To the design office

We sell aerial-video kits to clubs, surveyors and small film crews. Customers now ask for a ready-to-fly machine that brings home steady pictures. Please design a carbon-fibre FPV quadcopter with a two-axis camera gimbal, in the 450 mm class (motor to motor, corner to corner). We expect to sell 1,000 a year.

It must carry the action camera our customers own: body 59 × 41 × 24.5 mm, 58 g, with later models up to 80 g. It must also take their flight packs: four-cell, 14.8 V, 2,200 mAh, 105 × 35 × 29 mm, 240 g, with an XT60 connector. We want 0.16 h of filming at an average of 170 W. Take-off mass should stay under 1.7 kg, with full thrust at least twice the weight.

The camera should hold the horizon through 40 degrees of bank either way, and look from straight down to 50 degrees up. It must clear level ground by 25 mm wherever it points. The aircraft holds position by satellite and compass. Control and live picture should reach 500 m in the open. The hand-held radio and monitor are a separate order.

Ready to fly, it must fit a space 650 mm square and 350 mm high in a van rack. It should stand on a 20 degree slope and take landings that put 42 N on its gear. Use is in dry weather, 0 to 35 °C. Beginners break arms and motors, so either must be changed in a field with hand tools and no soldering.

We aim at a works cost of €320 without camera and pack.

We take it you have what any light-engineering firm in this trade has: machining, sheet metal, printing, woodworking and composites in house, with outside moulders, foundries, finishers, board assemblers and hobby-electronics dealers.

## Design

**Lift, and how long it lasts**

I budget 1,540 g at take-off, which is 15.1 N, or 3.8 N a rotor in hover. The pack holds 14.8 × 2.2 = 32.6 Wh, and 170 W for 0.16 h uses 27.2 Wh, or 84% of it. That settles the propeller. A 239 mm disc needs 89 W of ideal power for all four rotors in hover. If blades, motors and controllers return half of what they draw, that is about 178 W, or 87% of the pack in 0.16 h. An 8 inch propeller needs 104 W ideal, so some 208 W, and would empty the pack in the same time. I take 239 mm with 5 inch pitch.

The camera settles the layout. Flown as a plus, the machine has a rotor straight ahead, its far edge only 30 degrees above the lens, and the camera must look 50 degrees up. As an X the camera looks out between the front rotors, and the machine is 318 + 239 = 557 mm square, inside the van's 650.

Each rotor gives 8.5 N at full throttle, 34 N in all. With blades at about 65% of ideal, the torque is some 0.057 N m in hover and 0.13 N m at 8,500 rpm. A 2212 motor of 920 rpm per volt gives 0.10 N m steadily and 0.15 at its peak, so full throttle is for short bursts. It turns the propeller directly, on two ball bearings. Motors and propeller nuts come in two hands, so that running tightens each propeller.

**Arms above the rotors' frequency**

Full throttle is 142 Hz. Thrust goes with speed squared, so hover is about 94 Hz. An arm that rings between the two shakes the picture. From the outer root clamp to the motor is 151.5 mm, with about 96 g at the tip. A 16 × 13 mm roll-wrapped tube of 95 GPa gives 3EI/L³ = 149 N/mm, hence 198 Hz, or about 169 Hz with shear and the give of the clamps. A 16 × 14 tube gives 171 Hz, but only 152 with that give, and I want 156, a tenth above full throttle. A 14 × 12 tube gives 138 Hz even without it and fails. So does a 16 × 13 tube of woven cloth only, at 65 GPa, which lands on 146 Hz with the give counted. The lengthwise plies are therefore part of the order. Strength is no issue: 8.5 N × 151.5 mm over 185 mm³ at the peg holes is 7.0 MPa, and even five times that at the holes' edges is far below the 300 MPa or more that such a tube bears.

For the centre I weigh a moulded carbon body against flat plates. The body needs moulds and hand lay-up for every aircraft, which €320 won't carry. Nine kinds of flat carbon plate come off a router, and the tubes are bought cut and drilled. The main plates lie 21 mm apart with the arms clamped between them. The bottom one is 2 mm, because it takes the legs; the rest are 1.5 mm.

Each tube has four clamps of two halves, 32 pieces an aircraft and 32,000 a year. That pays for a die, so they are A380 castings from one shape, 5 mm thick with 1 degree of draft. Eight are tapped as saddles for the bottom plate; the other 24 are drilled through. A peg in each half enters the tube and sets its length and keeps the motor upright.

**Pack, legs and mast**

The pack is 29 mm thick and won't go between plates 21 mm apart. On the deck over the flight controller it would lie 100 mm higher, which lifts the centre of mass by 16 mm, and its leads would come up towards the compass. I hang it under the rear on a tray, 40 mm below the bottom plate, where its 240 g at 35 mm behind centre works against the gimbal in front. A 1 mm pad and a 3 mm foam roof leave 36 mm.

The centre of mass lies below the arm axis at 198 mm. Vertical legs from the same hips would stand 48 mm out, and even with that centre as low as 150 mm they would tip at 18 degrees. Splayed 24 degrees they stand 126 mm out, and tip at 32 degrees or more. Each leg takes 21 N on a lever of 78 mm, which is 10 MPa in a 16 × 14 tube. A skid landing on one tip sees 21 × 105 / 34.4 = 64 MPa. All 42 N there makes 128, still under half of those 300. Sockets and tees are moulded in glass-filled nylon, with foam sleeves on the skids.

The compass must get away from the battery leads. At 58 A, with the two leads 7.2 mm apart, they make about 36 µT at deck height, close to the earth's own field. At 105 mm it is about 8 µT. So the satellite puck stands on a 4 mm carbon mast, its top at 317 mm.

**A steady camera**

Geared servos are cheap, but half a degree of play moves a 1,080-line picture with a 60 degree view by nine lines. I use two direct-drive 2208 motors, led by an inertial sensor under the camera. The pitch axis passes within 0.3 mm of the middle of the camera body.

In roll, the pitch motor on one side outweighs the 58 g camera. A 10 g brass weight at 39 mm adds 390 g mm to the camera's side. An 80 g camera adds 22 × 18.5 = 407 g mm by itself, so the weight then comes off. The roll link has an inertia of about 1.3 × 10⁻⁴ kg m². Reaching 200 degrees a second in 0.05 s takes 9 N mm, and the motor gives 40 steadily. Pitch turns less mass and needs less.

The gimbal hangs on four EPDM dampers, and pins through two of them catch it if a lip lets go. The flight controller has its own silicone dampers: 4 × 0.4 N/mm under 42 g rings at about a third of hover speed.

**Current and leads**

Left alone, a full pack would push some 20 A through each motor. The speed controllers limit it to 15 A. The pack then gives 4 × 14 A plus 2 A for the rest, 58 A, under the XT60's 60. The controllers lie between the plates, since 10 g more at each tip would bring the arm down from 169 to 161 Hz. Phase leads run inside the arms to bullet connectors near the mouth, with spare lead coiled behind them. The gimbal's leads come down its hanger and pass the joints in slack loops.

**Assembly, and repair in a field**

Motors, arms and controllers go together on the bench, as do legs, puck, gimbal and the soldered power board. The bottom plate gets its press nuts, saddles and posts. The arms drop on to the saddles' pegs, then come the upper clamps, the power board and the top plate with its controller. Foam roof, legs, deck, mast, tray and gimbal follow, then camera and pack, and the propellers last.

To change a motor, its bullets are drawn out of the arm's mouth and parted. Four clamp screws then free the motor plate, and the motor's own screws are under it. To change an arm, the top plate comes off, the saddles stay, and the supply and signal leads unplug.

**Against the brief**

- 450 mm class: met, 2 × 225 mm.
- Camera and pack: met. The camera has 10 mm free towards the pitch motor, which its video plug needs to draw out, and the pack has 7 mm to spare in height, before its straps.
- 0.16 h at 170 W: the power is missed by estimate, the time is to be tested. At 170 W, 16% would stay in the pack. In hover I expect 178 W for the rotors and 5 W for radios and controller, before the gimbal, which leaves 10% at most. Mass or losses must come down to reach 170 W.
- Mass: not shown yet. I estimate 1,540 g, or 1,552 with an 80 g camera, and the stiffer centre must add less than 148; to be weighed.
- Thrust: 2.25 times the weight by estimate; to be tested.
- Bank and tilt: met, 45 degrees each way, and from straight down to 60 up. At 50 up the rotors leave only some 12 degrees clear on each side, so the buyer must say how wide a view is needed there.
- Steady pictures: missed at some throttles; the frame still rings above hover speed.
- Ground clearance: met, about 31 mm at full roll.
- Satellite and compass hold: to be tested.
- 500 m range: to be tested, with a 600 mW transmitter and its antenna hanging clear below. Above 25 mW this band needs a licence in Europe, so the permitted power must be settled with the buyer.
- Van space: met, 557 mm square and 317 high.
- 20 degree slope: met, 32 sideways. Fore and aft the skids reach 125 mm, which gives 27 even with the centre of mass 20 mm off the middle.
- 42 N landing: to be tested. Legs and skids hold by calculation; sockets and tees need a drop test.
- Dry use, 0 to 35 °C: to be tested. Motors and boards are open, so rain is excluded.
- Field repair without soldering: met. Spare motors come with their bullets on, and the kit holds thread locker for the screws that go into tapped metal.
- €320: not costed; parts and labour must be priced before release. Flat plates, stock tube, one clamp casting and hobby-trade motors serve it.

Some weak spots remain. The whole frame should twist at about 113 Hz, which is crossed between hover and full throttle. The arms should swing sideways near 146, only 4 Hz above full throttle, and so still shake the picture there. That is the price of two thin plates with no web between them, and it is too high for a machine bought for its steady pictures. Before release the centre must be stiffened against twist and at the arms' roots, until both frequencies lie at 156 Hz or more, a tenth above full throttle. With 96 g at the tip, that allows a rotor 10.8 µm of give per newton, and the tube takes 6.7 of it. The centre adds some 14 in twist and 5.6 sideways, where it may add 4.1. Which webs or thicker plates achieve that, and still let arms and leads come out, has to be worked out; the model has the unstiffened centre. Each propeller is balanced on a mandrel, and the first sample must be swept through its throttle range. The battery plug runs 2 A under its rating at full throttle. The flight controller eases the throttle at that point, but the plug's heating has still to be measured.

design.py (build123d, millimetres) builds the pieces and their assembly, and ends with product, the parts list, where each made piece names the folder of its shop programs. Its other words: bodies: what moves as one, the first standing still; joins: how the copies of a body hold; joints: a tree, each at 0 in the pose drawn; cables: drawn only; order: each copy with the way it comes from, and how far; show: about six seconds of the product at work; yearly: how many are made in a year; spec: the ratings, loads, sizes and flows of such a product; drives: what moves each axis; tools: tool points with their payload; balances: it walks, flies, swims or balances. Part 1 of 3:

FILE: design.py
"""450 mm carbon quadcopter with a two-axis camera gimbal. The nose points to -y, the aircraft's left to +x."""
import math

from build123d import *

# The hand-held radio and its monitor are the ground controller, a unit of their own, and are left out.

# ---------------------------------------------------------------- sizes
CARBON = "3K carbon-epoxy laminate"
CARBON_TUBE = "roll-wrapped carbon-epoxy tube, 3K twill over 0 and 45 degree plies, 95 GPa lengthwise"
HOLE_M2, HOLE_M25, HOLE_M3 = 2.2, 2.7, 3.2
PLATE_T, BOTTOM_T = 1.5, 2  # the bottom plate takes the legs
PRESS = 0.04

# arms and clamps
MOTOR_R = 225
ARM_Z = 198
ARM_ANGLES = (-135, 45, -45, 135)  # rotors 1 to 4: front right, rear left, front left, rear right
ARM_D, ARM_BORE, ARM_L, ARM_ROOT = 16, 13, 188, 55.5
CLAMP_H, CLAMP_W, CLAMP_T, CLAMP_PITCH = 21, 26.4, 5, 21
SPLIT = 0.4  # gap that the screws close, in clamps and tees
DRAFT = 1
ROOT_CLAMPS = (59.5, 73.5)
ARM_PEG_HOLE = 2.1  # a peg in each clamp half sets the arm's length and keeps its motor upright
CAGE_CLAMP = 16  # each side of the motor
CAGE_CLAMPS = (MOTOR_R - CAGE_CLAMP, MOTOR_R + CAGE_CLAMP)
FLOOR, CEILING = ARM_Z - CLAMP_H / 2, ARM_Z + CLAMP_H / 2
UNDER, CAGE_Z, TOP = FLOOR - BOTTOM_T, FLOOR - PLATE_T, CEILING + PLATE_T

# centre plates, deck and battery tray
BODY, BODY_CLIP = 126, 17.5
WIRE_SLOT_X, DROP_SLOT_X, SPARE_HOLE_Y = 31.5, -30, -46.5
DECK_W, DECK_L = 58, 111
STANDOFF_D, STANDOFF_L, STANDOFF_TAP = 5, 35, 7
TRAY_STANDOFF_L = 40  # the bay takes packs up to 35 thick with their straps
STANDOFF_X, DECK_POST_Y = 24.5, 51.5
DECK_Z = TOP + STANDOFF_L
TRAY_FRONT, TRAY_REAR, TRAY_POST_Y = 8, 89, (13, 57)
TRAY_Z = UNDER - TRAY_STANDOFF_L  # its upper face
BATTERY, BATTERY_Y = (105, 35, 29), sum(TRAY_POST_Y) / 2
STRAP_X, STRAP_W, STRAP_T = 16, 15, 1
PAD_T = 1
GUARD_W, GUARD_FRONT, GUARD_REAR, GUARD_T, GUARD_HOLE = 112, 18.5, 54, 3, 6  # foam roof of the bay, thicker than the screw heads in it

# motor cage
MOTOR_PLATE_D, CAGE_W, CAGE_BACK = 39, 26.4, 19.5
NOSE_ROOT, NOSE_TIP, NOSE_W, NOSE_END = 18.5, 22, 29, 27.5
MOTOR_HOLES = [(8, 0), (-8, 0), (0, 9.5), (0, -9.5)]  # the 16 x 19 pattern of 22 mm motors
MOTOR_TURN = 45  # the leads leave between two holes
BULLET_D, BULLET_L, BULLET_R, BULLET_ANGLES = 4.5, 18, 3.2, (210, 90, 330)  # three abreast in the mouth of each arm
BULLET_START = ARM_ROOT + ARM_L - 3.5 - BULLET_L
COIL_START, COIL_R, COIL_PITCH, COIL_TURNS = 100, 4.4, 24, 4  # 50 of spare lead in the arm: the bullets draw right out of its mouth

# rotor motor 2212 and gimbal motor 2208
MOTOR_D, MOTOR_H, MOTOR_FOOT, STUD_L = 28, 27, 3.5, 9
STATOR_D, STATOR_BORE, STATOR_YOKE, TEETH, POLES, AIR_GAP = 22, 10.6, 13, 12, 14, 0.4
STACK_Z, STACK = 7, 12
SHAFT_D, BEARING_D, BEARING_W, BEARING_Z = 4, 9, 4, 1.5
GIMBAL_MOTOR_D, GIMBAL_MOTOR_L, GIMBAL_FOOT, GIMBAL_STACK_Z, GIMBAL_STACK = 26, 16, 3, 4.3, 8
GIMBAL_BASE_PCD, GIMBAL_BELL_PCD = 16, 12

# propeller 9.4 x 5 inch: radius, leading edge y and z, trailing edge y and z, thickness
BLADE = [(5.5, 4.5, 8.8, -4.5, 5.6, 3.2), (11, 6.2, 9.4, -8.2, 3.9, 3.1), (19, 7.6, 10, -14.6, 1.8, 2.8), (28, 8.6, 10.3, -19.4, 0.7, 2.5),
         (39, 8.4, 10.2, -19.3, 0.9, 2.3), (53, 7.6, 9.8, -16.2, 2.3, 2), (70, 6.3, 9.4, -13.3, 4.1, 1.8), (88, 4.9, 9.1, -10.9, 5.6, 1.5),
         (103, 3.7, 9, -9, 6.6, 1.4), (114, 2.6, 9, -7.4, 7.4, 1.35), (119.5, 0.6, 8.8, -5.4, 7.9, 1.3)]
TRAILING_EDGE, CAMBER = 0.5, 0.035
# share of the thickness along the chord: a round NACA nose, and a fuller tail so that the mould fills
AEROFOIL = [(0, 0), (0.02, 0.39), (0.08, 0.72), (0.2, 0.96), (0.35, 0.99), (0.55, 0.86), (0.8, 0.6), (0.92, 0.4), (1, 0)]
HUB_D, HUB_END_D, HUB_H, HUB_WAIST = 15, 12.4, 13, 7.2
HUB_RELIEF = 0.6  # the nut alone seats on the motor's bell; the hub's underside, with the gate's vestige, stands clear
NUT_D, NUT_CAP_D, NUT_H, NUT_TAP, NUT_DRILL = 9, 11.5, 17, 10.5, 12.5
PROP_ANGLES = (-38.5, -57, 46, 44)

# landing gear
SPLAY, TRACK = 24, 252
FOAM_D, FOAM_L, FOAM_GROOVE_PITCH = 21, 100, 20
SKID_D, SKID_BORE, SKID_L = 8, 6, 250
FOAM_BORE = 0.9 * SKID_D  # stretched over the skid
LEG_SPAN = (UNDER - FOAM_D / 2) / math.cos(math.radians(SPLAY))  # from the skid's axis to the bottom plate
HIP_X = TRACK / 2 - LEG_SPAN * math.sin(math.radians(SPLAY))
LEG_FOOT, LEG_PEG_Z = 8, 17  # from the skid's axis
LEG_BORE = 14  # the legs are as thick as the arms, with a thinner wall
LEG_L = LEG_SPAN - LEG_FOOT
TEE_WALL, TEE_H, TEE_L, TEE_WEB, TEE_BOSS = 2.2, 26, 40, 3.2, 6
TEE_COLLAR, TEE_COLLAR_H = 0.8, 3
TEE_SCREW_X, TEE_SCREW_LOW, TEE_SCREW_HIGH = 13.5, 9.5, 20.5
SKID_PEG_HOLE = 2.5  # pegs in each half of the tee keep skid and leg from sliding and turning
SOCKET_L, SOCKET_W, SOCKET_WALL, SOCKET_FLANGE, SOCKET_SLIT, SOCKET_SLIT_END = 24, 34.6, 2.4, 3, 1.6, -11
SOCKET_HOLES = [(x, y) for x in (-6, 10) for y in (-14, 14)]
PRESS_NUT_HOLE = 4.2  # the nuts stay in the bottom plate, so that a socket unscrews from below
PINCH_X, PINCH_Z, PINCH_W = 12.8, -19.5, 8

# satellite mast
MAST_X, MAST_SCREWS, MAST_D = 48, 12, 4
MAST_FOOT_D, MAST_FOOT_T, MAST_HUB_D, MAST_BASE_H, MAST_BASE_BORE = 23, 2.5, 7.5, 15.5, 12
SEAT_D, SEAT_T, SEAT_H, SEAT_BORE = 22, 1.5, 10, 8
PUCK_D, PUCK_Z, PUCK_DISH, PUCK_DOME, PUCK_WALL = 52.5, 302.5, 4.5, 10, 1.5
PUCK_SCREW_R, PUCK_LEAD, GPS_BOARD_T = 17, 50, 1.2
PUCK_GATE_R, PUCK_RIB_T = 23, 1  # the cover is gated on a rib between board and wall, so that its rim seats clean
MAST_Z = TOP + MAST_BASE_H - MAST_BASE_BORE
MAST_L = PUCK_Z - SEAT_H + SEAT_BORE - MAST_Z
MAST_TIES = (267, 286)
DIMPLE_D, DIMPLE_DEPTH, DIMPLE_Z = 2.1, 0.4, 4  # seats of the set screws, in line, from each end of the rod: they point the compass at the nose
PUCK_PEG_HOLE, PUCK_PEGS = 2.5, [(0, -8), (0, 6.5)]  # unevenly spaced, so that the puck fits its seat one way only
PUCK_SCREW_ANGLES = (0, 100, 180, 270)  # likewise the compass board in the puck

# flight controller
FC_DAMPER_X, FC_DAMPER_Y, FC_DAMPER_GAP, FC_DAMPER_NECK = 26, 41, 7, 6
FC_DAMPER_D, FC_DAMPER_WALL = 12, 0.6
FC_TRAY_Z = TOP + FC_DAMPER_GAP
FC_CASE, FC_PAD_T = (44, 70, 15), 2
FC_Z = FC_TRAY_Z + PLATE_T + FC_PAD_T
PLUG, PLUG_IN = (2.5, 14, 7.6), 4  # 3-way servo plug at 2.54 pitch
FC_PLUG_X, FC_PLUG_Z = (-9, 3, 9, -3, -15), 6.5  # rotors 1 to 4, receiver
FC_POWER_Y, FC_GPS_X, FC_GPS_Z = 19, 15.5, 11  # sockets in the side and the rear

# between the plates
ESC, ESC_R, ESC_PAD_T = (28, 14, 6), 38, 3
PDB, PDB_CLIP, PDB_SPACER, BOARD_T = (56, 70), 8, 13, 1.6
PDB_HOLE_R = 30.5 / math.sqrt(2)  # the 30.5 mm pattern, set on its corner
PDB_Z = FLOOR + PDB_SPACER
MAIN_PAD, PDB_OUTLET_X = (7.5, 24.5), -15.5
XT30, XT30_NOSE, XT30_PLUG_L, XT30_PITCH, XT30_PINS = (10.2, 5.2), 6, 11, 5, 8  # Amass XT30; the pins stand 8 behind the socket's shoulder
XT30_X, XT30_Y, XT30_Z = PDB[0] / 2 - XT30_NOSE, 11, PDB_Z + BOARD_T + XT30[1] / 2  # the shoulders
POWER_MODULE, POWER_MODULE_Y = (22, 18, 9), 46
XT60, XT60_PITCH = (15.6, 16, 8.2), 7.2  # Amass XT60
XT60_X, XT60_Y, XT60_Z = -8, 73, ARM_Z  # on a flying lead behind the plates, where one hand holds each half
RECEIVER, RECEIVER_X = (18, 30, 10), -51

# video transmitter
VTX, VTX_Y, VTX_PAD_T, SMA_Z = (54, 26, 12), 75, 4, 8
ANTENNA_X, ANTENNA_Y, ANTENNA_L = 58.5, 84, 80
VTX_Z = TRAY_Z + VTX_PAD_T

# gimbal
GIMBAL_Y, DAMPER_PITCH, DAMPER_GAP, DAMPER_D, DAMPER_NECK = -38.5, 63, 15, 16, 8
DAMPER_PLATE, DAMPER_EAR, DAMPER_WALL, DAMPER_LIP = (50, 54), 14, 1.3, 1.3
DROP_HEAD, DROP_TRAVEL, KEEPER_T = 11, 2, 1.5  # pins through two opposite dampers catch the gimbal long before a lip rolls out
KEEPER_H, KEEPER_BORE, FINGERS, FINGER_ROOT, FINGER_T, FINGER_SLOPE = 2.5, 2.2, 6, 4.4, 0.5, 30
DROP_L = DAMPER_GAP + 2 * (PLATE_T + DAMPER_LIP) + DROP_TRAVEL + KEEPER_H - KEEPER_T
GIMBAL_POSTS, GIMBAL_POST_L = [(x, y) for x in (-11.5, 11.5) for y in (-43.5, -16)], 12
UPPER_Z = UNDER - GIMBAL_POST_L - PLATE_T
LOWER_Z = UPPER_Z - DAMPER_GAP - PLATE_T
GIMBAL_BOARD, GIMBAL_BOARD_HOLES, GIMBAL_SPACER = 50, 43, 5
GIMBAL_USB_Y = -3  # tuning port in the left edge
GIMBAL_BOARD_Z = LOWER_Z + PLATE_T + GIMBAL_SPACER
AXIS_Z, PITCH_Y, ROLL_FACE_Y, PITCH_FACE_X = 82, -58, -24, 23.5
HANGER_Y, HANGER_T, HANGER_W, HANGER_TOP_W, HANGER_ROUND = ROLL_FACE_Y + GIMBAL_MOTOR_L, 5, 21, 24, 29
FOOT_T, FOOT_TIP, FOOT_EYE_Y, HANGER_SCREW_X, HANGER_TAP = 4, -63, -57, 7.5, 7
FOOT_SCREWS = [(-7.5, -47), (7.5, -47), (0, -18)]
HANGER_H = LOWER_Z - FOOT_T - AXIS_Z
ROLL_T, ROLL_W, ROLL_BEND, ROLL_REACH, ROLL_FLANGE, ROLL_HUB, ROLL_WINDOW = 3, 17, 3, 30.5, 15, 20, (11, 20, 11)  # the window stops short of the bend
TAIL_L, TAIL_W, TRIM_SLOT = 49, 10, (-44, -22)  # behind the camera
TRIM_D, TRIM_L, TRIM_X = 14, 8, -39  # balances the 58 g camera in roll; it slides in for a heavier one, and comes off at 80 g
TRIM_DROP = (ROLL_W - TAIL_W) / 2
ARM_SCREW_Y, ARM_SCREW_Z = ROLL_FACE_Y + 6.5, 4.5
CUP_D, CUP_BORE, CUP_FLOOR, CUP_EYE, SIDE_ARM_T = 29, 27, 2, 6, 3
CUP_SLOT, CUP_LEAD_X = 4, PITCH_FACE_X + GIMBAL_MOTOR_L - 2  # open from end to end: the motor slides in with its lead and plug on
CUP_RINGS, CUP_RING_W, CUP_RING_DEPTH = (4.5, 8.5), 0.6, 0.2
CUP_L = PITCH_FACE_X + GIMBAL_MOTOR_L + CUP_FLOOR - ROLL_REACH
CRADLE_T, CRADLE_END, CRADLE_W, CRADLE_HUB = 2.5, -41, 26.5, 19
CAMERA, CAMERA_X, CAMERA_FRONT = (59, 24.5, 41), -18.5, -70
LENS_X, LENS_Z, LENS_D = -4.5, 87, 20
LENS_FRAME, LENS_FRAME_T, LENS_SLOT, CAMERA_STRAP_W = 31, 2, 12.4, 20
CRADLE_Z = AXIS_Z - CAMERA[2] / 2  # its upper face
CRADLE_Y = CAMERA_FRONT - LENS_FRAME_T + CRADLE_W / 2
SENSOR, SENSOR_T, SENSOR_X, SENSOR_HOLES, SENSOR_GAP = (16, 22), 1, 14, 17, 0.5
VIDEO_Y, VIDEO_Z = -64, 67
VIDEO_PLUG, VIDEO_IN, VIDEO_HEAD = (6.9, 5.4, 1.8), 5, (11, 4.5, 6)  # micro USB B, with a flat angled head; it draws out between camera and tray
HANGER_TIE_Z, ARM_TIE_Y, TIED_LEADS = AXIS_Z + 58.5, -32, 1.4  # ties on both sides of the roll joint
WRAP_Z, WRAP_BORE, WRAP_PITCH, WRAP_TURNS = AXIS_Z + 24, 4.8, 5, 4  # spiral wrap, sprung round the leads on the hanger

UP = (Align.CENTER, Align.CENTER, Align.MIN)
DOWN = (Align.CENTER, Align.CENTER, Align.MAX)
CUT = Mode.SUBTRACT


def polar(r, angle):
    return r * math.cos(math.radians(angle)), r * math.sin(math.radians(angle))


def on_arm(angle, r, side=0.0, z=0.0):
    return (Rot(0, 0, angle) * Pos(r, side, z)).position


def corners(x, y):
    return [(-x, -y), (x, -y), (x, y), (-x, y)]


ROOT_HOLES = [on_arm(a, r, s * CLAMP_PITCH / 2) for a in ARM_ANGLES for r in ROOT_CLAMPS for s in (-1, 1)]
CLAMP_HOLES = [(0, -CLAMP_PITCH / 2), (0, CLAMP_PITCH / 2)]
CAGE_HOLES = corners(CAGE_CLAMP, CLAMP_PITCH / 2)
DECK_POSTS = corners(STANDOFF_X, DECK_POST_Y)
TRAY_POSTS = [(x, y) for x in (-STANDOFF_X, STANDOFF_X) for y in TRAY_POST_Y]
PDB_HOLES = [polar(PDB_HOLE_R, a) for a in (0, 90, 180, 270)]
MAST_HOLES = corners(MAST_SCREWS / 2, MAST_SCREWS / 2)
FC_DAMPERS = corners(FC_DAMPER_X, FC_DAMPER_Y)
DAMPERS = corners(DAMPER_PITCH / 2, DAMPER_PITCH / 2)
GIMBAL_BOARD_POSTS = corners(GIMBAL_BOARD_HOLES / 2, GIMBAL_BOARD_HOLES / 2)
BASE_HOLES = [polar(GIMBAL_BASE_PCD / 2, a) for a in (45, 135, 225, 315)]
BELL_HOLES = [polar(GIMBAL_BELL_PCD / 2, a) for a in (45, 135, 225, 315)]
PUCK_SCREWS = [polar(PUCK_SCREW_R, a) for a in PUCK_SCREW_ANGLES]
TEE_SCREWS_LOW = [(-TEE_SCREW_X, TEE_SCREW_LOW), (TEE_SCREW_X, TEE_SCREW_LOW)]
TEE_SCREWS_HIGH = [(-TEE_SCREW_X, TEE_SCREW_HIGH), (TEE_SCREW_X, TEE_SCREW_HIGH)]
ARM_PEGS = [r - ARM_ROOT for r in (*ROOT_CLAMPS, *CAGE_CLAMPS)]
DIMPLES = (DIMPLE_Z, MAST_L - DIMPLE_Z)
# the supply lead of each speed controller crosses under the board to the socket on the far side
XT30_SEATS = [Pos(-math.copysign(XT30_X, x), math.copysign(XT30_Y, y)) * Rot(0, 0, math.copysign(90, x)) for x, y in (polar(1, a) for a in ARM_ANGLES)]
XT30_PIN_PLACES = [(s * XT30_PITCH / 2, -XT30_PINS) for s in (-1, 1)]  # minus, plus
SENSOR_SCREWS = [(SENSOR_X, PITCH_Y + s * SENSOR_HOLES / 2) for s in (-1, 1)]


# ---------------------------------------------------------------- carbon plates and tubes
def body_outline():
    with BuildSketch() as outline:
        Rectangle(BODY, BODY)
        chamfer(outline.vertices(), BODY_CLIP)
        fillet(outline.vertices(), 2)
        with Locations(*ROOT_HOLES):
            Circle(HOLE_M25 / 2, mode=CUT)
    return outline.sketch


def make_top_plate():
    with BuildPart() as plate:
        with BuildSketch():
            add(body_outline())
            RectangleRounded(36, 66, 14, mode=CUT)  # window over the distribution board
            SlotOverall(2 * PDB_HOLE_R + 6, 6, mode=CUT)  # a driver reaches its screws
            with Locations((-WIRE_SLOT_X, 0), (WIRE_SLOT_X, 0)):
                SlotOverall(52, 6, rotation=90, mode=CUT)
            with Locations(*DECK_POSTS):
                Circle(HOLE_M3 / 2, mode=CUT)
            with Locations(*FC_DAMPERS):
                Circle(FC_DAMPER_NECK / 2, mode=CUT)
            with Locations((-MAST_X, 0), (MAST_X, 0)), Locations(*MAST_HOLES):  # the mast fits either side
                Circle(HOLE_M25 / 2, mode=CUT)
        extrude(amount=PLATE_T)
    return plate.part


def make_bottom_plate():
    with BuildPart() as plate:
        with BuildSketch():
            add(body_outline())
            with Locations((DROP_SLOT_X, 0)):
                SlotOverall(12, 6, rotation=90, mode=CUT)  # leads to the gimbal and the receiver's aerial
            Circle(10, mode=CUT)  # cooling air
            with Locations(*TRAY_POSTS, *GIMBAL_POSTS, *PDB_HOLES, (0, SPARE_HOLE_Y)):
                Circle(HOLE_M3 / 2, mode=CUT)
            with Locations(*[(s * (HIP_X + x), y) for s in (-1, 1) for x, y in SOCKET_HOLES]):
                Circle(PRESS_NUT_HOLE / 2, mode=CUT)
            with Locations((0, POWER_MODULE_Y)), GridLocations(0, POWER_MODULE[1] + 1, 1, 2):
                SlotOverall(6, 2.5, mode=CUT)  # tie round the power module
        extrude(amount=BOTTOM_T)
    return plate.part


def make_deck():
    with BuildPart() as deck:
        with BuildSketch():
            RectangleRounded(DECK_W, DECK_L, 3)
            with Locations(*DECK_POSTS):
                Circle(HOLE_M3 / 2, mode=CUT)
            with Locations((0, -22.5)), GridLocations(26, 19, 2, 2):
                SlotOverall(19, 2.5, mode=CUT)
            with Locations((0, 22.5)), GridLocations(17, 12, 3, 2):
                SlotOverall(13, 2.5, mode=CUT)
        extrude(amount=PLATE_T)
    return deck.part


def make_battery_tray():
    with BuildPart() as tray:
        with BuildSketch():
            with Locations((0, (TRAY_FRONT + TRAY_REAR) / 2)):
                RectangleRounded(DECK_W, TRAY_REAR - TRAY_FRONT, 3)
            with Locations(*TRAY_POSTS):
                Circle(HOLE_M3 / 2, mode=CUT)
            with Locations((0, BATTERY_Y)), GridLocations(2 * STRAP_X, BATTERY[1] + STRAP_T, 2, 2):
                SlotOverall(STRAP_W + 2.5, 2.5, mode=CUT)  # straps
            with Locations((0, VTX_Y - VTX[1] / 2 - 0.5)):
                SlotOverall(6, 2.5, mode=CUT)  # tie round the transmitter
        extrude(amount=PLATE_T)
    return tray.part


def guard_outline():
    """Notched for the board's screw, the power module's tie and the rear clamp screws."""
    screw, r = on_arm(45, ROOT_CLAMPS[0], CLAMP_PITCH / 2), GUARD_HOLE / 2
    half = [(r + 0.5, PDB_HOLE_R + r + 0.5), (r + 0.5, GUARD_FRONT), (GUARD_W / 2, GUARD_FRONT), (GUARD_W / 2, GUARD_REAR),
            (screw.X + r, GUARD_REAR), (screw.X + r, screw.Y - r), (screw.X - r, screw.Y - r), (screw.X - r, GUARD_REAR),
            (r, GUARD_REAR), (r, POWER_MODULE_Y - POWER_MODULE[1] / 2 - r)]
    return half + [(-x, y) for x, y in reversed(half)]


GUARD_HOLES = [(s * p.X, p.Y) for p in [on_arm(45, ROOT_CLAMPS[0], -CLAMP_PITCH / 2)] for s in (-1, 1)]


def make_battery_guard():
    with BuildPart() as guard:
        with BuildSketch() as face:
            Polygon(*guard_outline(), align=None)
            fillet(face.vertices(), GUARD_HOLE / 3)
            with Locations(*GUARD_HOLES):
                Circle(GUARD_HOLE / 2, mode=CUT)
        extrude(amount=GUARD_T)
    return guard.part


def cage_outline():
    with BuildSketch() as outline:
        with BuildLine():
            Polyline((NOSE_TIP, NOSE_W / 2), (NOSE_ROOT, CAGE_W / 2), (-CAGE_BACK, CAGE_W / 2),
                     (-CAGE_BACK, -CAGE_W / 2), (NOSE_ROOT, -CAGE_W / 2), (NOSE_TIP, -NOSE_W / 2))
            ThreePointArc((NOSE_TIP, -NOSE_W / 2), (NOSE_END, 0), (NOSE_TIP, NOSE_W / 2))
        make_face()
        fillet(outline.vertices().group_by(Axis.X)[-1], 0.8)
        fillet([v for v in outline.vertices() if v.X < NOSE_ROOT + 0.1], 2)
    return outline.sketch


def make_motor_plate():
    with BuildPart() as plate:
        with BuildSketch() as face:
            add(cage_outline())
            Circle(MOTOR_PLATE_D / 2 - 0.1)
            fillet([v for v in face.vertices() if abs(math.hypot(v.X, v.Y) - MOTOR_PLATE_D / 2) < 0.2], 2)
            with Locations(*CAGE_HOLES):
                Circle(HOLE_M25 / 2, mode=CUT)
            with Locations(Rot(0, 0, MOTOR_TURN)), Locations(*MOTOR_HOLES):
                Circle(HOLE_M3 / 2, mode=CUT)
            Circle(4, mode=CUT)  # room for the circlip
            SlotArc(Edge.make_three_point_arc((21.2, -8.5), (22, 0), (21.2, 8.5)), 4.6, mode=CUT)  # motor leads
        extrude(amount=PLATE_T)
    return plate.part


def make_cage_plate():
    with BuildPart() as plate:
        with BuildSketch():
            add(cage_outline())
            with Locations(*CAGE_HOLES):
                Circle(HOLE_M25 / 2, mode=CUT)
            RectangleRounded(24, 11, 3, mode=CUT)
            with Locations((0, -9.3), (0, 9.3)):
                SlotOverall(24, 3.4, mode=CUT)
            with Locations((21.5, 0)):
                SlotOverall(10, 5.5, rotation=90, mode=CUT)
        extrude(amount=PLATE_T)
    return plate.part


def eared_plate(width, length, ears, ear_d, neck):
    """A rectangle with an ear for a damper reaching out from each corner."""
    with BuildSketch() as outline:
        Rectangle(width, length)
        for x, y in ears:
            with Locations((x, y)):
                SlotCenterPoint((-math.copysign(7, x), -math.copysign(7, y)), (0, 0), ear_d)
        fillet([v for v in outline.vertices() if abs(abs(v.X) - width / 2) < 0.01 or abs(abs(v.Y) - length / 2) < 0.01], 4)
        with Locations(*ears):
            Circle(neck / 2, mode=CUT)
    return outline.sketch


def make_controller_tray():
    with BuildPart() as tray:
        with BuildSketch():
            add(eared_plate(FC_CASE[0], FC_CASE[1] + 3, FC_DAMPERS, 11, FC_DAMPER_NECK))
            RectangleRounded(20, 30, 5, mode=CUT)
        extrude(amount=PLATE_T)
    return tray.part


def make_upper_damper_plate():
    with BuildPart() as plate:
        with BuildSketch():
            add(eared_plate(*DAMPER_PLATE, DAMPERS, DAMPER_EAR, DAMPER_NECK))
            with Locations(*[(x, y - GIMBAL_Y) for x, y in GIMBAL_POSTS]):
                Circle(HOLE_M3 / 2, mode=CUT)
            with Locations((-8, -14), (8, -14)):
                SlotOverall(9, 2.5, mode=CUT)
            with Locations((0, 8)):
                RectangleRounded(26, 14, 4, mode=CUT)
        extrude(amount=PLATE_T)
    return plate.part


def make_lower_damper_plate():
    with BuildPart() as plate:
        with BuildSketch():
            add(eared_plate(*DAMPER_PLATE, DAMPERS, DAMPER_EAR, DAMPER_NECK))
            with Locations(*[(x, y - GIMBAL_Y) for x, y in FOOT_SCREWS]):
                Circle(HOLE_M3 / 2, mode=CUT)
            with Locations(*GIMBAL_BOARD_POSTS):
                Circle(HOLE_M25 / 2, mode=CUT)
            with Locations((0, FOOT_EYE_Y - GIMBAL_Y)):
                Circle(2.5, mode=CUT)
        extrude(amount=PLATE_T)
    return plate.part


def tube(d, bore, length):
    with BuildPart() as piece:
        with BuildSketch():
            Circle(d / 2)
            if bore:
                Circle(bore / 2, mode=CUT)
        extrude(amount=length)
    return piece.part


def make_arm_tube():
    with BuildPart() as arm:
        add(tube(ARM_D, ARM_BORE, ARM_L))
        with Locations(*[(0, 0, z) for z in ARM_PEGS]):
            Cylinder(ARM_PEG_HOLE / 2, 2 * ARM_D, rotation=(0, 90, 0), mode=CUT)
    return arm.part


def make_leg_tube():
    """Its mitred top stands flat on the bottom plate, which sets the skid fore and aft and takes the landing."""
    with BuildPart() as leg:
        add(tube(ARM_D, LEG_BORE, LEG_L + ARM_D))
        split(bisect_by=Plane(Pos(0, 0, LEG_L) * Rot(0, SPLAY, 0)), keep=Keep.BOTTOM)
        with Locations((0, 0, LEG_PEG_Z - LEG_FOOT)):
            Cylinder(SKID_PEG_HOLE / 2, 2 * ARM_D, rotation=(0, 90, 0), mode=CUT)
    return leg.part


def make_skid_tube():
    with BuildPart() as skid:
        add(tube(SKID_D, SKID_BORE, SKID_L))
        with Locations((0, 0, SKID_L / 2)):
            Cylinder(SKID_PEG_HOLE / 2, 2 * SKID_D, rotation=(0, 90, 0), mode=CUT)
    return skid.part


def make_mast_rod():
    r = DIMPLE_D / 2
    with BuildPart() as rod:
        add(tube(MAST_D, 0, MAST_L))
        with Locations(*[Pos(MAST_D / 2, 0, z) * Rot(0, -90, 0) for z in DIMPLES]):
            add(turned((0, -1), (r, -1), (r, DIMPLE_DEPTH), (0, DIMPLE_DEPTH + drill_point(DIMPLE_D))), mode=CUT)
    return rod.part


# ---------------------------------------------------------------- mouldings and die castings
def turned(*outline, plane=Plane.XZ, axis=Axis.Z):
    """A solid of revolution from its (radius, height) corners."""
    with BuildPart() as solid:
        with BuildSketch(plane):
            Polygon(*outline, align=None)
        revolve(axis=axis)
    return solid.part


def drill_point(d):
    return d / 2 * math.tan(math.radians(31))


def clamp_seat():
    """The room of the tube, along x, with a lead-in at both faces."""
    r, t = ARM_D / 2, CLAMP_T / 2
    return turned((-t - 1, 0), (t + 1, 0), (t + 1, r + 0.9), (t - 0.6, r), (0.6 - t, r), (-t - 1, r + 0.9), plane=Plane.XY, axis=Axis.X)


def clamp_blank():
    with BuildPart() as clamp:
        with BuildSketch(Plane.XY.offset(CLAMP_H / 2)):
            RectangleRounded(CLAMP_T, CLAMP_W, 1)
        extrude(amount=(SPLIT - CLAMP_H) / 2, taper=DRAFT)
        add(clamp_seat(), mode=CUT)
        with Locations((0, 0, ARM_BORE / 2)):
            Cone(ARM_PEG_HOLE / 2 - 0.15, ARM_PEG_HOLE / 2 - 0.02, (ARM_D - ARM_BORE) / 2 + 0.5, align=UP)
    return clamp.part


def make_clamp_half():
    with BuildPart() as clamp:
        add(clamp_blank())
        with Locations(*CLAMP_HOLES):
            Cylinder(HOLE_M25 / 2, CLAMP_H, align=UP, mode=CUT)
    return clamp.part


def make_clamp_saddle():
    """The lower half at an arm's root: the same casting, tapped through. It stays on the bottom plate when the top plate is off."""
    with BuildPart() as saddle:
        add(clamp_blank())
        with Locations(*CLAMP_HOLES):
            Cylinder(2.5 / 2, CLAMP_H, align=UP, mode=CUT)  # M2.5
    return saddle.part


def tee_room():
    """Skid along x, leg along y; the leg stops on a cone."""
    with BuildPart() as room:
        Cylinder(SKID_D / 2, TEE_L + 4, rotation=(0, 90, 0))
        add(turned((0, 1), (3, 1), (LEG_BORE / 2 - 0.4, LEG_FOOT - 0.3), (ARM_D / 2, LEG_FOOT), (ARM_D / 2, TEE_H - 0.6),
                   (ARM_D / 2 + 1.3, TEE_H + 2), (0, TEE_H + 2), plane=Plane.XY, axis=Axis.Y))
    return room.part


def make_tee_half():
    leg, skid = ARM_D / 2 + TEE_WALL, SKID_D / 2 + TEE_WALL
    with BuildPart() as tee:
        add(turned((0, 0), (skid - 0.8, 0), (leg, LEG_FOOT - 1), (leg, TEE_H - TEE_COLLAR_H - TEE_COLLAR), (leg + TEE_COLLAR, TEE_H - TEE_COLLAR_H),
                   (leg + TEE_COLLAR, TEE_H - 0.5), (0, TEE_H + 0.6), plane=Plane.XY, axis=Axis.Y))
        add(turned((-TEE_L / 2 - 0.5, 0), (TEE_L / 2 + 0.5, 0), (TEE_L / 2 - 0.2, skid), (0.2 - TEE_L / 2, skid), plane=Plane.XY, axis=Axis.X))
        with BuildSketch():
            with Locations((0, TEE_SCREW_HIGH / 2 + 2)):
                RectangleRounded(2 * TEE_SCREW_X + 7.4, TEE_SCREW_HIGH + 4, 3.7)
        extrude(amount=TEE_WEB, taper=2 * DRAFT)
        with Locations(*TEE_SCREWS_HIGH):
            Cone(3.1, 2.9, TEE_BOSS, align=UP)
        split(bisect_by=Plane.XY.offset(SPLIT / 2))
        add(tee_room(), mode=CUT)
        with Locations((0, 0, SKID_BORE / 2 - 0.7)):
            Cone(SKID_PEG_HOLE / 2 - 0.15, SKID_PEG_HOLE / 2 - 0.08, TEE_WALL, align=UP)
        with Locations((0, LEG_PEG_Z, LEG_BORE / 2 - 0.7)):
            Cone(SKID_PEG_HOLE / 2 - 0.12, SKID_PEG_HOLE / 2 - 0.03, TEE_WALL, align=UP)
        with Locations(*TEE_SCREWS_LOW, *TEE_SCREWS_HIGH):
            Cylinder(HOLE_M25 / 2, 3 * TEE_BOSS, mode=CUT)
    return tee.part


SOCKET_FACE = Plane(origin=(0, 0, 0), x_dir=(math.cos(math.radians(SPLAY)), 0, -math.sin(math.radians(SPLAY))),
                    z_dir=(math.sin(math.radians(SPLAY)), 0, math.cos(math.radians(SPLAY))))  # lies on the bottom plate; the leg runs along -z


def socket_blank():
    """As moulded; the seat of the leg is drilled out afterwards, so that it grips without draft."""
    r = ARM_D / 2
    with BuildPart() as socket:
        with BuildSketch(Plane.XY.offset(8)):
            with Locations((1, 0)):
                RectangleRounded(25.5, SOCKET_W, 3)
        extrude(amount=-22, taper=DRAFT)
        split(bisect_by=SOCKET_FACE.offset(-SOCKET_FLANGE))
        add(turned((0, -SOCKET_L), (r + SOCKET_WALL - 0.2, -SOCKET_L), (r + SOCKET_WALL + 0.3, 8), (0, 8)))
        with BuildSketch(Plane.XY.offset(10)):
            with Locations((PINCH_X - 2, 0)):
                RectangleRounded(10.6, PINCH_W + 0.6, 1)
        extrude(amount=-SOCKET_L - 10, taper=DRAFT * 0.6)  # lugs for the pinch screw
        split(bisect_by=SOCKET_FACE, keep=Keep.BOTTOM)
        add(turned((0, -SOCKET_L - 1), (r + 1, -SOCKET_L - 1), (r - 0.4, 1 - SOCKET_L), (r - 1.2, 9), (0, 9)), mode=CUT)
        with BuildSketch(Plane.YZ):
            Polygon((-SOCKET_SLIT / 2 - 0.2, -SOCKET_L - 1), (SOCKET_SLIT / 2 + 0.2, -SOCKET_L - 1), (SOCKET_SLIT / 2, SOCKET_SLIT_END), (-SOCKET_SLIT / 2, SOCKET_SLIT_END), align=None)
        extrude(amount=20, mode=CUT)
    return socket.part


def make_leg_socket():
    with BuildPart() as socket:
        add(socket_blank())
        Cylinder(ARM_D / 2, 3 * SOCKET_L, mode=CUT)
        with Locations(SOCKET_FACE), Locations(*SOCKET_HOLES):
            Cylinder(HOLE_M25 / 2, 4 * SOCKET_FLANGE, mode=CUT)
        with Locations((PINCH_X, 0, PINCH_Z)):
            Cylinder(HOLE_M25 / 2, 2 * PINCH_W, rotation=(90, 0, 0), mode=CUT)
    return socket.part


def make_foam_sleeve():
    with BuildPart() as sleeve:
        with BuildSketch(Plane.XZ) as section:
            with Locations((FOAM_BORE / 2, 0)):
                Rectangle((FOAM_D - FOAM_BORE) / 2, FOAM_L, align=(Align.MIN, Align.MIN))
            fillet(section.vertices().group_by(Axis.X)[-1], 1.5)
            with Locations((FOAM_D / 2 + 1.6, FOAM_L / 2)), GridLocations(0, FOAM_GROOVE_PITCH, 1, 4):
                Circle(2.8, mode=CUT)  # the grooves that notch its outline
        revolve(axis=Axis.Z)
    return sleeve.part


def damper_room(gap, ball, neck, wall):
    """The hollow of a damper, drawn on past both ends."""
    end, bore = gap / 2 + PLATE_T + 2, neck / 2 - wall
    with BuildPart() as room:
        with BuildSketch(Plane.XZ):
            with BuildLine():
                Polyline((bore, gap / 2 - wall), (bore, end), (0, end), (0, -end), (bore, -end), (bore, wall - gap / 2))
                ThreePointArc((bore, wall - gap / 2), (ball / 2 - wall - 0.3, 0), (bore, gap / 2 - wall))
            make_face()
        revolve(axis=Axis.Z)
    return room.part


def damper(gap, ball, neck, shoulder):
    """A ball between two plates, with a neck and a lip through each."""
    face, r = gap / 2 + PLATE_T, neck / 2
    with BuildPart() as part:
        with BuildSketch(Plane.XZ):
            with BuildLine():
                half = [(r + shoulder, gap / 2), (r, gap / 2), (r, face), (r + DAMPER_LIP, face), (r + DAMPER_LIP, face + 0.6), (r + 0.7, face + DAMPER_LIP), (0, face + DAMPER_LIP)]
                Polyline(*half, *[(x, -z) for x, z in reversed(half)])
                ThreePointArc((r + shoulder, -gap / 2), (ball / 2, 0), (r + shoulder, gap / 2))
            make_face()
        revolve(axis=Axis.Z)
    return part.part


GIMBAL_DAMPER = (DAMPER_GAP, DAMPER_D, DAMPER_NECK, DAMPER_WALL)
FC_DAMPER_BORE, FC_DAMPER_SHOULDER = FC_DAMPER_NECK - 1.6, 0.5


def make_gimbal_damper():
    """50 Shore A."""
    with BuildPart() as part:
        add(damper(DAMPER_GAP, DAMPER_D, DAMPER_NECK, 1))
        add(turned((0, -0.6), (DAMPER_D / 2 + 0.1, -0.6), (DAMPER_D / 2 + 0.4, 0), (DAMPER_D / 2 + 0.1, 0.6), (0, 0.6)))  # bead round its waist
        add(damper_room(*GIMBAL_DAMPER), mode=CUT)
    return part.part


def controller_damper_room():
    """It follows the ball at an even wall, so that the wall bends like a bellows."""
    r, z = FC_DAMPER_NECK / 2 + FC_DAMPER_SHOULDER, FC_DAMPER_GAP / 2 - FC_DAMPER_WALL
    end, bore = FC_DAMPER_GAP / 2 + PLATE_T + 2, FC_DAMPER_BORE / 2
    with BuildPart() as room:
        with BuildSketch(Plane.XZ):
            with BuildLine():
                half = [(r - 0.1, z), (bore, z), (bore, end), (0, end)]
                Polyline(*half, *[(x, -h) for x, h in reversed(half)])
                ThreePointArc((r - 0.1, -z), (FC_DAMPER_D / 2 - FC_DAMPER_WALL, 0), (r - 0.1, z))
            make_face()
        revolve(axis=Axis.Z)
    return room.part


def make_controller_damper():
    """30 Shore A, 0.4 N/mm: on four of them the 42 g of controller and tray ring at 32 Hz, a third of the rotors' 94 Hz in hover."""
    with BuildPart() as part:
        add(damper(FC_DAMPER_GAP, FC_DAMPER_D, FC_DAMPER_NECK, FC_DAMPER_SHOULDER))
        add(controller_damper_room(), mode=CUT)
    return part.part


def camber_line(row, s, hand):
    """A point of a blade section's middle line: s is 0 at the leading edge and 1 at the trailing edge."""
    r, y0, z0, y1, z1, _ = row
    return Vector(r, hand * (y0 + (y1 - y0) * s), z0 + (z1 - z0) * s + 4 * CAMBER * (y0 - y1) * s * (1 - s))


def blade_section(row, hand):
    """One curve from the trailing edge over the back, round the nose and along the face."""
    way = [(s, share, 1) for s, share in reversed(AEROFOIL)] + [(s, share, -1) for s, share in AEROFOIL[1:]]
    points = [camber_line(row, s, hand) + Vector(0, 0, side * (row[5] * share + TRAILING_EDGE * s * (1 - share)) / 2) for s, share, side in way]
    return Wire([Edge.make_spline(points, parameters=[-side * math.sqrt(s) for s, _, side in way]), Edge.make_line(points[-1], points[0])])


def propeller(hand):
    """hand 1 turns counterclockwise from above, -1 clockwise. Each moulding is balanced on a mandrel, by scraping the heavy blade's face."""
    blade = Solid.make_loft([blade_section(row, hand) for row in BLADE])
    with BuildPart() as prop:
        with BuildSketch(Plane.YZ):
            with BuildLine():
                Polyline((HUB_END_D / 2, HUB_H), (0, HUB_H), (0, 0), (HUB_END_D / 2, 0))
                ThreePointArc((HUB_END_D / 2, 0), (HUB_D / 2, HUB_WAIST), (HUB_END_D / 2, HUB_H))
            make_face()
        revolve(axis=Axis.Z)
        with PolarLocations(0, 2):
            add(blade)
        Cylinder(NUT_D / 2, 3 * HUB_H, mode=CUT)  # the nut is moulded in here
        Cylinder(HUB_D / 2, HUB_RELIEF, align=UP, mode=CUT)
    return prop.part


def make_propeller_ccw():
    return propeller(1)


def make_propeller_cw():
    return propeller(-1)


def puck_dish(wall=0.0):
    r = PUCK_D / 2 - wall
    with BuildPart() as dish:
        with BuildSketch(Plane.XZ):
            with BuildLine():
                Polyline((r, PUCK_DISH), (0, PUCK_DISH), (0, wall), (PUCK_D / 2 - 5, wall))
                TangentArc((PUCK_D / 2 - 5, wall), (r, PUCK_DISH), tangent=(1, 0))
            make_face()
        revolve(axis=Axis.Z)
    return dish.part


def puck_dome(wall=0.0):
    r, h = PUCK_D / 2 - wall, PUCK_DOME - wall
    with BuildPart() as dome:
        with BuildSketch(Plane.XZ):
            with BuildLine():
                Polyline((13, h), (0, h), (0, 0), (r, 0))
                Spline((r, 0), (r - 4.2, h * 0.66), (13, h), tangents=((-0.12, 1), (-1, 0.05)))
            make_face()
        revolve(axis=Axis.Z)
    return dome.part


def puck_notch():
    """Way for the lead, half in each shell."""
    return Solid.make_cylinder(1.6, 8, Plane((*polar(PUCK_D / 2 - 5, PUCK_LEAD), 0), z_dir=(*polar(1, PUCK_LEAD), 0)))


def make_puck_base():
    with BuildPart() as shell:
        add(puck_dish())
        add(puck_dish(PUCK_WALL), mode=CUT)
        with Locations(*[(x, y, PUCK_WALL) for x, y in PUCK_SCREWS]):  # bosses
            Cone(3.8, 3.5, PUCK_DISH - GPS_BOARD_T - PUCK_WALL, align=UP)
        with Locations(*PUCK_SCREWS):
            Cylinder(2.3, 2, align=UP, mode=CUT)
            Cylinder(1.2, PUCK_DISH, align=UP, mode=CUT)
        with Locations((0, 0, PUCK_DISH)):
            add(puck_notch(), mode=CUT)
        with Locations(*PUCK_PEGS):
            Cone(PUCK_PEG_HOLE / 2 - 0.15, PUCK_PEG_HOLE / 2 - 0.05, SEAT_T, align=DOWN)
    return shell.part


def puck_gate_rib():
    with BuildPart() as rib:
        with BuildSketch():
            SlotCenterPoint((0, -PUCK_D / 2), (0, PUCK_RIB_T / 2 - PUCK_GATE_R), PUCK_RIB_T)
        extrude(amount=PUCK_DOME, taper=-DRAFT / 2)
        add(puck_dome(PUCK_WALL / 2), mode=Mode.INTERSECT)
    return rib.part


def make_puck_cover():
    with BuildPart() as shell:
        add(puck_dome())
        add(puck_dome(PUCK_WALL), mode=CUT)
        add(puck_gate_rib())
        with Locations(*PUCK_SCREWS):  # bosses
            Cone(2.2, 2.35, PUCK_DOME - 1.9, align=UP)
            Cone(0.93, 0.85, 7.7, align=UP, mode=CUT)
        add(puck_notch(), mode=CUT)
    return shell.part


# ---------------------------------------------------------------- turned pieces
def tapped(d, pitch, depth, drilled):
    """The room of a blind tapped hole that runs from z = 0 toward +z, with the drill's point."""
    r = (d - pitch) / 2
    return turned((0, 0), (d / 2, 0), (d / 2, depth), (r, depth), (r, drilled), (0, drilled + drill_point(2 * r)))


def standoff(length):
    with BuildPart() as post:
        Cylinder(STANDOFF_D / 2, length, align=UP)
        chamfer(post.edges().filter_by(GeomType.CIRCLE), 0.3)
        with Locations(Pos(), Pos(0, 0, length) * Rot(180, 0, 0)):
            add(tapped(3, 0.5, STANDOFF_TAP, STANDOFF_TAP + 1.5), mode=CUT)
    return post.part


def make_standoff():
    return standoff(STANDOFF_L)


def make_tray_standoff():
    return standoff(TRAY_STANDOFF_L)


def make_trim_weight():
    with BuildPart() as weight:
        Cylinder(TRIM_D / 2, TRIM_L, align=UP)
        chamfer(weight.edges().group_by(Axis.Z)[-1], 0.5)
        Cylinder(3 / 2, TRIM_L, align=UP, mode=CUT)  # M3
    return weight.part


def make_propeller_nut():
    with BuildPart() as nut:
        with BuildSketch(Plane.XZ):
            with BuildLine():
                Polyline((0, NUT_H), (0, 0), (NUT_D / 2, 0), (NUT_D / 2, HUB_H), (NUT_CAP_D / 2, HUB_H), (NUT_CAP_D / 2, HUB_H + 0.5))
                TangentArc((0, NUT_H), (NUT_CAP_D / 2, HUB_H + 0.5), tangent=(1, 0))
            make_face()
        revolve(axis=Axis.Z)
        add(tapped(6, 1, NUT_TAP, NUT_DRILL), mode=CUT)  # M6 x 1 for the motor's stud
    return nut.part


def mast_base_outline():
    with BuildSketch() as cross:
        for turn in (45, 135):
            SlotOverall(MAST_FOOT_D, 6, rotation=turn)
        fillet([v for v in cross.vertices() if math.hypot(v.X, v.Y) < 5], 2.5)
    return cross.sketch


def make_mast_base():
    with BuildPart() as base:
        extrude(mast_base_outline(), amount=MAST_FOOT_T)
        Cylinder(MAST_HUB_D / 2, MAST_BASE_H, align=UP)
        chamfer(base.edges().group_by(Axis.Z)[-1], 0.3)
        with Locations((0, 0, MAST_BASE_H)):
            Cylinder(MAST_D / 2 + 0.05, MAST_BASE_BORE, align=DOWN, mode=CUT)
        with Locations(Pos(0, 0, MAST_BASE_H - MAST_BASE_BORE + DIMPLE_Z) * Rot(0, 90, 0)):
            Cylinder(2 / 2, MAST_HUB_D, align=UP, mode=CUT)  # M2 set screw
        with Locations(*MAST_HOLES):
            Cylinder(HOLE_M25 / 2, MAST_FOOT_T, align=UP, mode=CUT)
    return base.part


def make_mast_seat():
    with BuildPart() as seat:
        Cylinder(MAST_HUB_D / 2, SEAT_H, align=UP)
        chamfer(seat.edges().group_by(Axis.Z)[0], 0.3)
        with Locations((0, 0, SEAT_H)):
            Cylinder(SEAT_D / 2, SEAT_T, align=DOWN)
        Cylinder(MAST_D / 2 + 0.05, SEAT_BORE, align=UP, mode=CUT)
        with Locations(Pos(0, 0, SEAT_BORE - DIMPLE_Z) * Rot(0, 90, 0)):
            Cylinder(2 / 2, MAST_HUB_D, align=UP, mode=CUT)  # M2 set screw
        with Locations(*PUCK_PEGS):
            Cylinder(PUCK_PEG_HOLE / 2, SEAT_H, align=UP, mode=CUT)
    return seat.part


# ---------------------------------------------------------------- gimbal brackets
def make_hanger_foot():
    rear = HANGER_Y + HANGER_T
    with BuildPart() as foot:
        with BuildSketch() as face:
            Polygon((0, FOOT_TIP - 1), (HANGER_TOP_W / 2, FOOT_TIP + 9), (HANGER_TOP_W / 2, rear + 1), (-HANGER_TOP_W / 2, rear + 1), (-HANGER_TOP_W / 2, FOOT_TIP + 9), align=None)
            fillet(face.vertices(), 3)
            with Locations((0, -33)):
                RectangleRounded(16, 18, 3, mode=CUT)
            with Locations((0, FOOT_EYE_Y)):
                Circle(2.5, mode=CUT)
            with Locations(*FOOT_SCREWS):
                Circle(3 / 2, mode=CUT)  # M3
            with Locations(*[(s * HANGER_SCREW_X, rear - HANGER_T / 2) for s in (-1, 1)]):
                Circle(HOLE_M25 / 2, mode=CUT)
        extrude(amount=FOOT_T)
    return foot.part

def make_hanger():
    """Flat, with the roll axis at the origin and its top edge toward +y."""
    with BuildPart() as hanger:
        with BuildSketch() as face:
            with Locations((0, HANGER_H / 2)):
                Rectangle(HANGER_W, HANGER_H)
            Polygon((HANGER_W / 2, 37), (HANGER_TOP_W / 2, 43), (HANGER_TOP_W / 2, HANGER_H), (-HANGER_TOP_W / 2, HANGER_H), (-HANGER_TOP_W / 2, 43), (-HANGER_W / 2, 37), align=None)
            Circle(HANGER_ROUND / 2)
            fillet([v for v in face.vertices() if 5 < v.Y < HANGER_H - 1], 6)
            with Locations((0, 27)):
                RectangleRounded(HANGER_W - 4, 22, 4, mode=CUT)
            with Locations((0, 50)):
                RectangleRounded(HANGER_W - 4, 14, 4, mode=CUT)
            Circle(4, mode=CUT)  # room for the circlip
            with Locations(*BASE_HOLES):
                Circle(HOLE_M2 / 2, mode=CUT)
        extrude(amount=HANGER_T)
        with Locations(*[Pos(s * HANGER_SCREW_X, HANGER_H, HANGER_T / 2) * Rot(90, 0, 0) for s in (-1, 1)]):
            add(tapped(2.5, 0.45, HANGER_TAP, HANGER_TAP + 1.5), mode=CUT)
    return hanger.part


def bent_strip(start, reach, rise, t, radius, width, y=0.0):
    """An L of sheet: along x on z = 0 from start to reach, then up to rise."""
    with BuildPart() as strip:
        with BuildSketch(Plane.XZ.offset(-y)) as section:
            Polygon((start, 0), (reach, 0), (reach, rise), (reach - t, rise), (reach - t, t), (start, t), align=None)
            fillet([v for v in section.vertices() if abs(v.X - reach) + abs(v.Y) < 0.01], radius + t)
            fillet([v for v in section.vertices() if abs(v.X - reach + t) + abs(v.Y - t) < 0.01], radius)
        extrude(amount=width / 2, both=True)
    return strip.part


def make_roll_arm():
    """Flat on z = 0, the roll axis at the origin; the motor's bell lies on its upper face."""
    first, last, width = ROLL_WINDOW
    with BuildPart() as arm:
        add(bent_strip(0, ROLL_REACH, ROLL_FLANGE, ROLL_T, ROLL_BEND, ROLL_W))
        Cylinder(ROLL_HUB / 2, ROLL_T, align=UP)
        with BuildSketch():
            with Locations((-TAIL_L / 2, TRIM_DROP)):
                SlotOverall(TAIL_L, TAIL_W)  # carries the trim weight
                Rectangle(TAIL_L / 2, TAIL_W, align=(Align.MIN, Align.CENTER))
        extrude(amount=ROLL_T)
        with BuildSketch():
            with Locations((sum(TRIM_SLOT) / 2, TRIM_DROP)):
                SlotCenterToCenter(TRIM_SLOT[1] - TRIM_SLOT[0], HOLE_M3)
            with Locations(((first + last) / 2, 0)):
                RectangleRounded(last - first, width, 2)
            with Locations(*BELL_HOLES):
                Circle(HOLE_M2 / 2)
        extrude(amount=ROLL_T, mode=CUT)
        with Locations(*[(ROLL_REACH, s * ARM_SCREW_Z, ARM_SCREW_Y - ROLL_FACE_Y + ROLL_T) for s in (-1, 1)]):
            Cylinder(2.5 / 2, 2 * ROLL_T, rotation=(0, 90, 0), mode=CUT)  # M2.5
    return arm.part


def pitch_housing_outline():
    end = ROLL_FACE_Y - ROLL_T + ROLL_FLANGE - PITCH_Y
    with BuildSketch() as outline:
        with Locations((end / 2, 0)):
            RectangleRounded(end, ROLL_W, 2)
        Circle(CUP_D / 2)
        fillet([v for v in outline.vertices() if 5 < v.X < CUP_D / 2], 4)
    return outline.sketch


def make_pitch_housing():
    """A cup, open toward -z, with its arm along +x."""
    with BuildPart() as cup:
        extrude(pitch_housing_outline(), amount=SIDE_ARM_T)
        Cylinder(CUP_D / 2, CUP_L, align=UP)
        Cylinder(CUP_BORE / 2, CUP_L - CUP_FLOOR, align=UP, mode=CUT)
        Cylinder(CUP_EYE / 2, CUP_L, align=UP, mode=CUT)
        with Locations(*[(x, y, CUP_L) for x, y in BASE_HOLES]):
            CounterSinkHole(HOLE_M2 / 2, 4.5 / 2, CUP_FLOOR + 1, 90)
        with Locations(*[(ARM_SCREW_Y - PITCH_Y, s * ARM_SCREW_Z) for s in (-1, 1)]):
            Cylinder(HOLE_M25 / 2, SIDE_ARM_T, align=UP, mode=CUT)
        with BuildSketch():
            with Locations((0, CUP_BORE / 2 + CUP_SLOT / 2)):
                SlotCenterToCenter(CUP_SLOT, CUP_SLOT, rotation=90)  # motor lead
        extrude(amount=CUP_L, mode=CUT)
        with BuildSketch(Plane.XZ):
            with Locations(*[(CUP_D / 2, z) for z in CUP_RINGS]):
                Rectangle(2 * CUP_RING_DEPTH, CUP_RING_W, align=(Align.CENTER, Align.MIN))
        revolve(axis=Axis.Z, mode=CUT)
    return cup.part


def make_camera_tray():
    """Its floor on z = 0, the pitch axis above y = 0."""
    axis, mid = CAMERA[2] / 2 + CRADLE_T, CRADLE_Y - PITCH_Y
    with BuildPart() as tray:
        add(bent_strip(CRADLE_END, PITCH_FACE_X, 2 * CRADLE_T + 6, CRADLE_T, CRADLE_T, CRADLE_W, mid))
        fillet(tray.edges().filter_by(Axis.Z).group_by(Axis.X)[0], 2)
        with BuildSketch(Plane.YZ.offset(PITCH_FACE_X)):
            Polygon((mid - CRADLE_W / 2, 2 * CRADLE_T + 6), (mid + CRADLE_W / 2, 2 * CRADLE_T + 6), (CRADLE_HUB / 2, axis), (-CRADLE_HUB / 2, axis), align=None)
            with Locations((0, axis)):
                Circle(CRADLE_HUB / 2)
        extrude(amount=-CRADLE_T)
        with BuildSketch(Plane.YZ.offset(PITCH_FACE_X)):
            with Locations((0, axis)), Locations(*BELL_HOLES):
                Circle(HOLE_M2 / 2)
        extrude(amount=-CRADLE_T, mode=CUT)
        with Locations(*[(x, y - PITCH_Y) for x, y in SENSOR_SCREWS]):
            Cylinder(2 / 2, CRADLE_T, align=UP, mode=CUT)  # M2
    return tray.part


def make_lens_frame():
    with BuildPart() as frame:
        with BuildSketch():
            RectangleRounded(LENS_FRAME, LENS_FRAME, 3.5)
            Circle(LENS_D / 2 + 0.2, mode=CUT)
            with Locations((0, -LENS_SLOT), (0, LENS_SLOT)):
                SlotOverall(CAMERA_STRAP_W + 2, 1.6, mode=CUT)
        extrude(amount=LENS_FRAME_T)
    return frame.part


# ---------------------------------------------------------------- circuit boards, bare
def make_distribution_board():
    with BuildPart() as board:
        with BuildSketch() as face:
            Rectangle(*PDB)
            chamfer(face.vertices(), PDB_CLIP)
            with Locations(*PDB_HOLES):
                Circle(HOLE_M3 / 2, mode=CUT)
            with Locations((-MAIN_PAD[0], MAIN_PAD[1]), MAIN_PAD):
                Circle(3.75 / 2, mode=CUT)  # 12 AWG
            with Locations(*XT30_SEATS), Locations(*XT30_PIN_PLACES):
                Circle(1.9 / 2, mode=CUT)
        extrude(amount=BOARD_T)
    return board.part


def make_gimbal_board():
    with BuildPart() as board:
        with BuildSketch():
            RectangleRounded(GIMBAL_BOARD, GIMBAL_BOARD, 3)
            with Locations(*GIMBAL_BOARD_POSTS):
                Circle(HOLE_M25 / 2, mode=CUT)
        extrude(amount=BOARD_T)
    return board.part


def make_sensor_board():
    with BuildPart() as board:
        with BuildSketch():
            RectangleRounded(*SENSOR, 1)
            with Locations((0, -SENSOR_HOLES / 2), (0, SENSOR_HOLES / 2)):
                Circle(HOLE_M2 / 2, mode=CUT)
        extrude(amount=SENSOR_T)
    return board.part


# ---------------------------------------------------------------- bought motors
def motor_base(d, foot, tube_top, holes, thread, lead_angle, taper):
    with BuildPart() as base:
        add(turned((0, 0), (d / 2 - taper, 0), (d / 2, foot), (0, foot)))
        Cylinder(STATOR_BORE / 2, tube_top, align=UP)
        Cylinder(BEARING_D / 2 - 0.5, tube_top, align=UP, mode=CUT)
        Cylinder(BEARING_D / 2, BEARING_Z + BEARING_W, align=UP, mode=CUT)
        with Locations((0, 0, tube_top)):
            Cylinder(BEARING_D / 2, BEARING_W, align=DOWN, mode=CUT)
        with Locations(*holes):
            Cylinder(thread / 2, foot, align=UP, mode=CUT)
        with Locations(Rot(0, 0, lead_angle) * Pos(d / 2, 0, 0.8)):
            Box(d - 18, 6.6, foot, align=UP, mode=CUT)  # the leads leave here
    return base.part


def stator(z, stack):
    with BuildPart() as core:
        with BuildSketch(Plane.XY.offset(z)):
            Circle(STATOR_D / 2)
            Circle(STATOR_D / 2 - 0.9, mode=CUT)
            with PolarLocations(STATOR_D / 2, TEETH, 180 / TEETH):
                Rectangle(3, 1.2, mode=CUT)
            with PolarLocations((STATOR_YOKE + STATOR_D) / 4 - 0.3, TEETH):
                Rectangle((STATOR_D - STATOR_YOKE) / 2, 1.5)
            Circle(STATOR_YOKE / 2)
            Circle(STATOR_BORE / 2, mode=CUT)
        extrude(amount=stack)
    return core.part


def windings(z, stack, overhang):
    with BuildPart() as coils:
        with PolarLocations(8.3, TEETH), Locations((0, 0, z + stack / 2)):
            Box(3.2, 3.3, stack + 2 * overhang)
            Box(3.2, 1.5, stack, mode=CUT)
        with BuildSketch(Plane.XY.offset(z - overhang)):  # the wires from coil to coil
            Circle(7.6)
            Circle(5.8, mode=CUT)
        extrude(amount=overhang * 0.6)
    return coils.part


def magnet_ring(d, z0, z1, z, stack):
    inner = STATOR_D / 2 + AIR_GAP
    back = inner + (d / 2 - inner) * 0.6
    with BuildPart() as ring:
        with BuildSketch(Plane.XY.offset(z)):
            Circle(back)
            Circle(inner, mode=CUT)
            with PolarLocations(inner, POLES):
                Rectangle(5, 1.2, mode=CUT)
        extrude(amount=stack)
        add(turned((back, z0), (d / 2, z0), (d / 2, z1), (back, z1)))
    return ring.part


def make_motor_base():
    return motor_base(MOTOR_D - 0.4, MOTOR_FOOT, STACK_Z + STACK, MOTOR_HOLES, 3, -MOTOR_TURN, 1.6)


def make_motor_stator():
    return stator(STACK_Z, STACK)


def make_motor_windings():
    return windings(STACK_Z, STACK, 2)


def make_motor_magnets():
    return magnet_ring(MOTOR_D, MOTOR_FOOT + 0.7, MOTOR_H - 6.5, STACK_Z, STACK)


def make_motor_bell():
    r, top, bore = MOTOR_D / 2, STACK_Z + STACK, (SHAFT_D - PRESS) / 2
    with BuildPart() as bell:
        add(turned((bore, top), (2.7, top), (4, top + 2), (4, MOTOR_H - 2.8), (7.5, MOTOR_H - 2.8), (r - 1.3, MOTOR_H - 5.6), (r - 1.3, MOTOR_H - 6.5), (r, MOTOR_H - 6.5),
                   (r, MOTOR_H - 5), (7.5, MOTOR_H - 1), (6, MOTOR_H - 1), (6, MOTOR_H), (bore, MOTOR_H)))
        with PolarLocations(9.6, 5):
            Cylinder(2.9, 3 * MOTOR_H, mode=CUT)  # cooling holes
    return bell.part


def shaft_outline(length):
    r = SHAFT_D / 2
    return [(0, 0.1), (r, 0.1), (r, 0.55), (1.6, 0.55), (1.6, 1.2), (r, 1.2), (r, length)]


def make_motor_shaft():
    return turned(*shaft_outline(MOTOR_H), (3, MOTOR_H), (3, MOTOR_H + STUD_L - 0.6), (2.4, MOTOR_H + STUD_L), (0, MOTOR_H + STUD_L))


def make_motor_clip():
    with BuildPart() as clip:
        add(turned((1.6, 0.6), (3.5, 0.6), (3.5, 1.2), (2.8, 1.2), (2.8, BEARING_Z), (SHAFT_D / 2, BEARING_Z), (SHAFT_D / 2, 1.2), (1.6, 1.2)))
        with Locations((3, 0, 0.6)):
            Box(6, 2.6, 0.6, align=UP, mode=CUT)  # circlip, with its brass washer above
    return clip.part


def make_bearing_inner():
    return tube(5.6, SHAFT_D, BEARING_W)


def make_bearing_outer():
    return turned((2.85, 0.3), (3.9, 0.3), (3.9, 0), (BEARING_D / 2, 0), (BEARING_D / 2, BEARING_W), (3.9, BEARING_W), (3.9, BEARING_W - 0.3), (2.85, BEARING_W - 0.3))
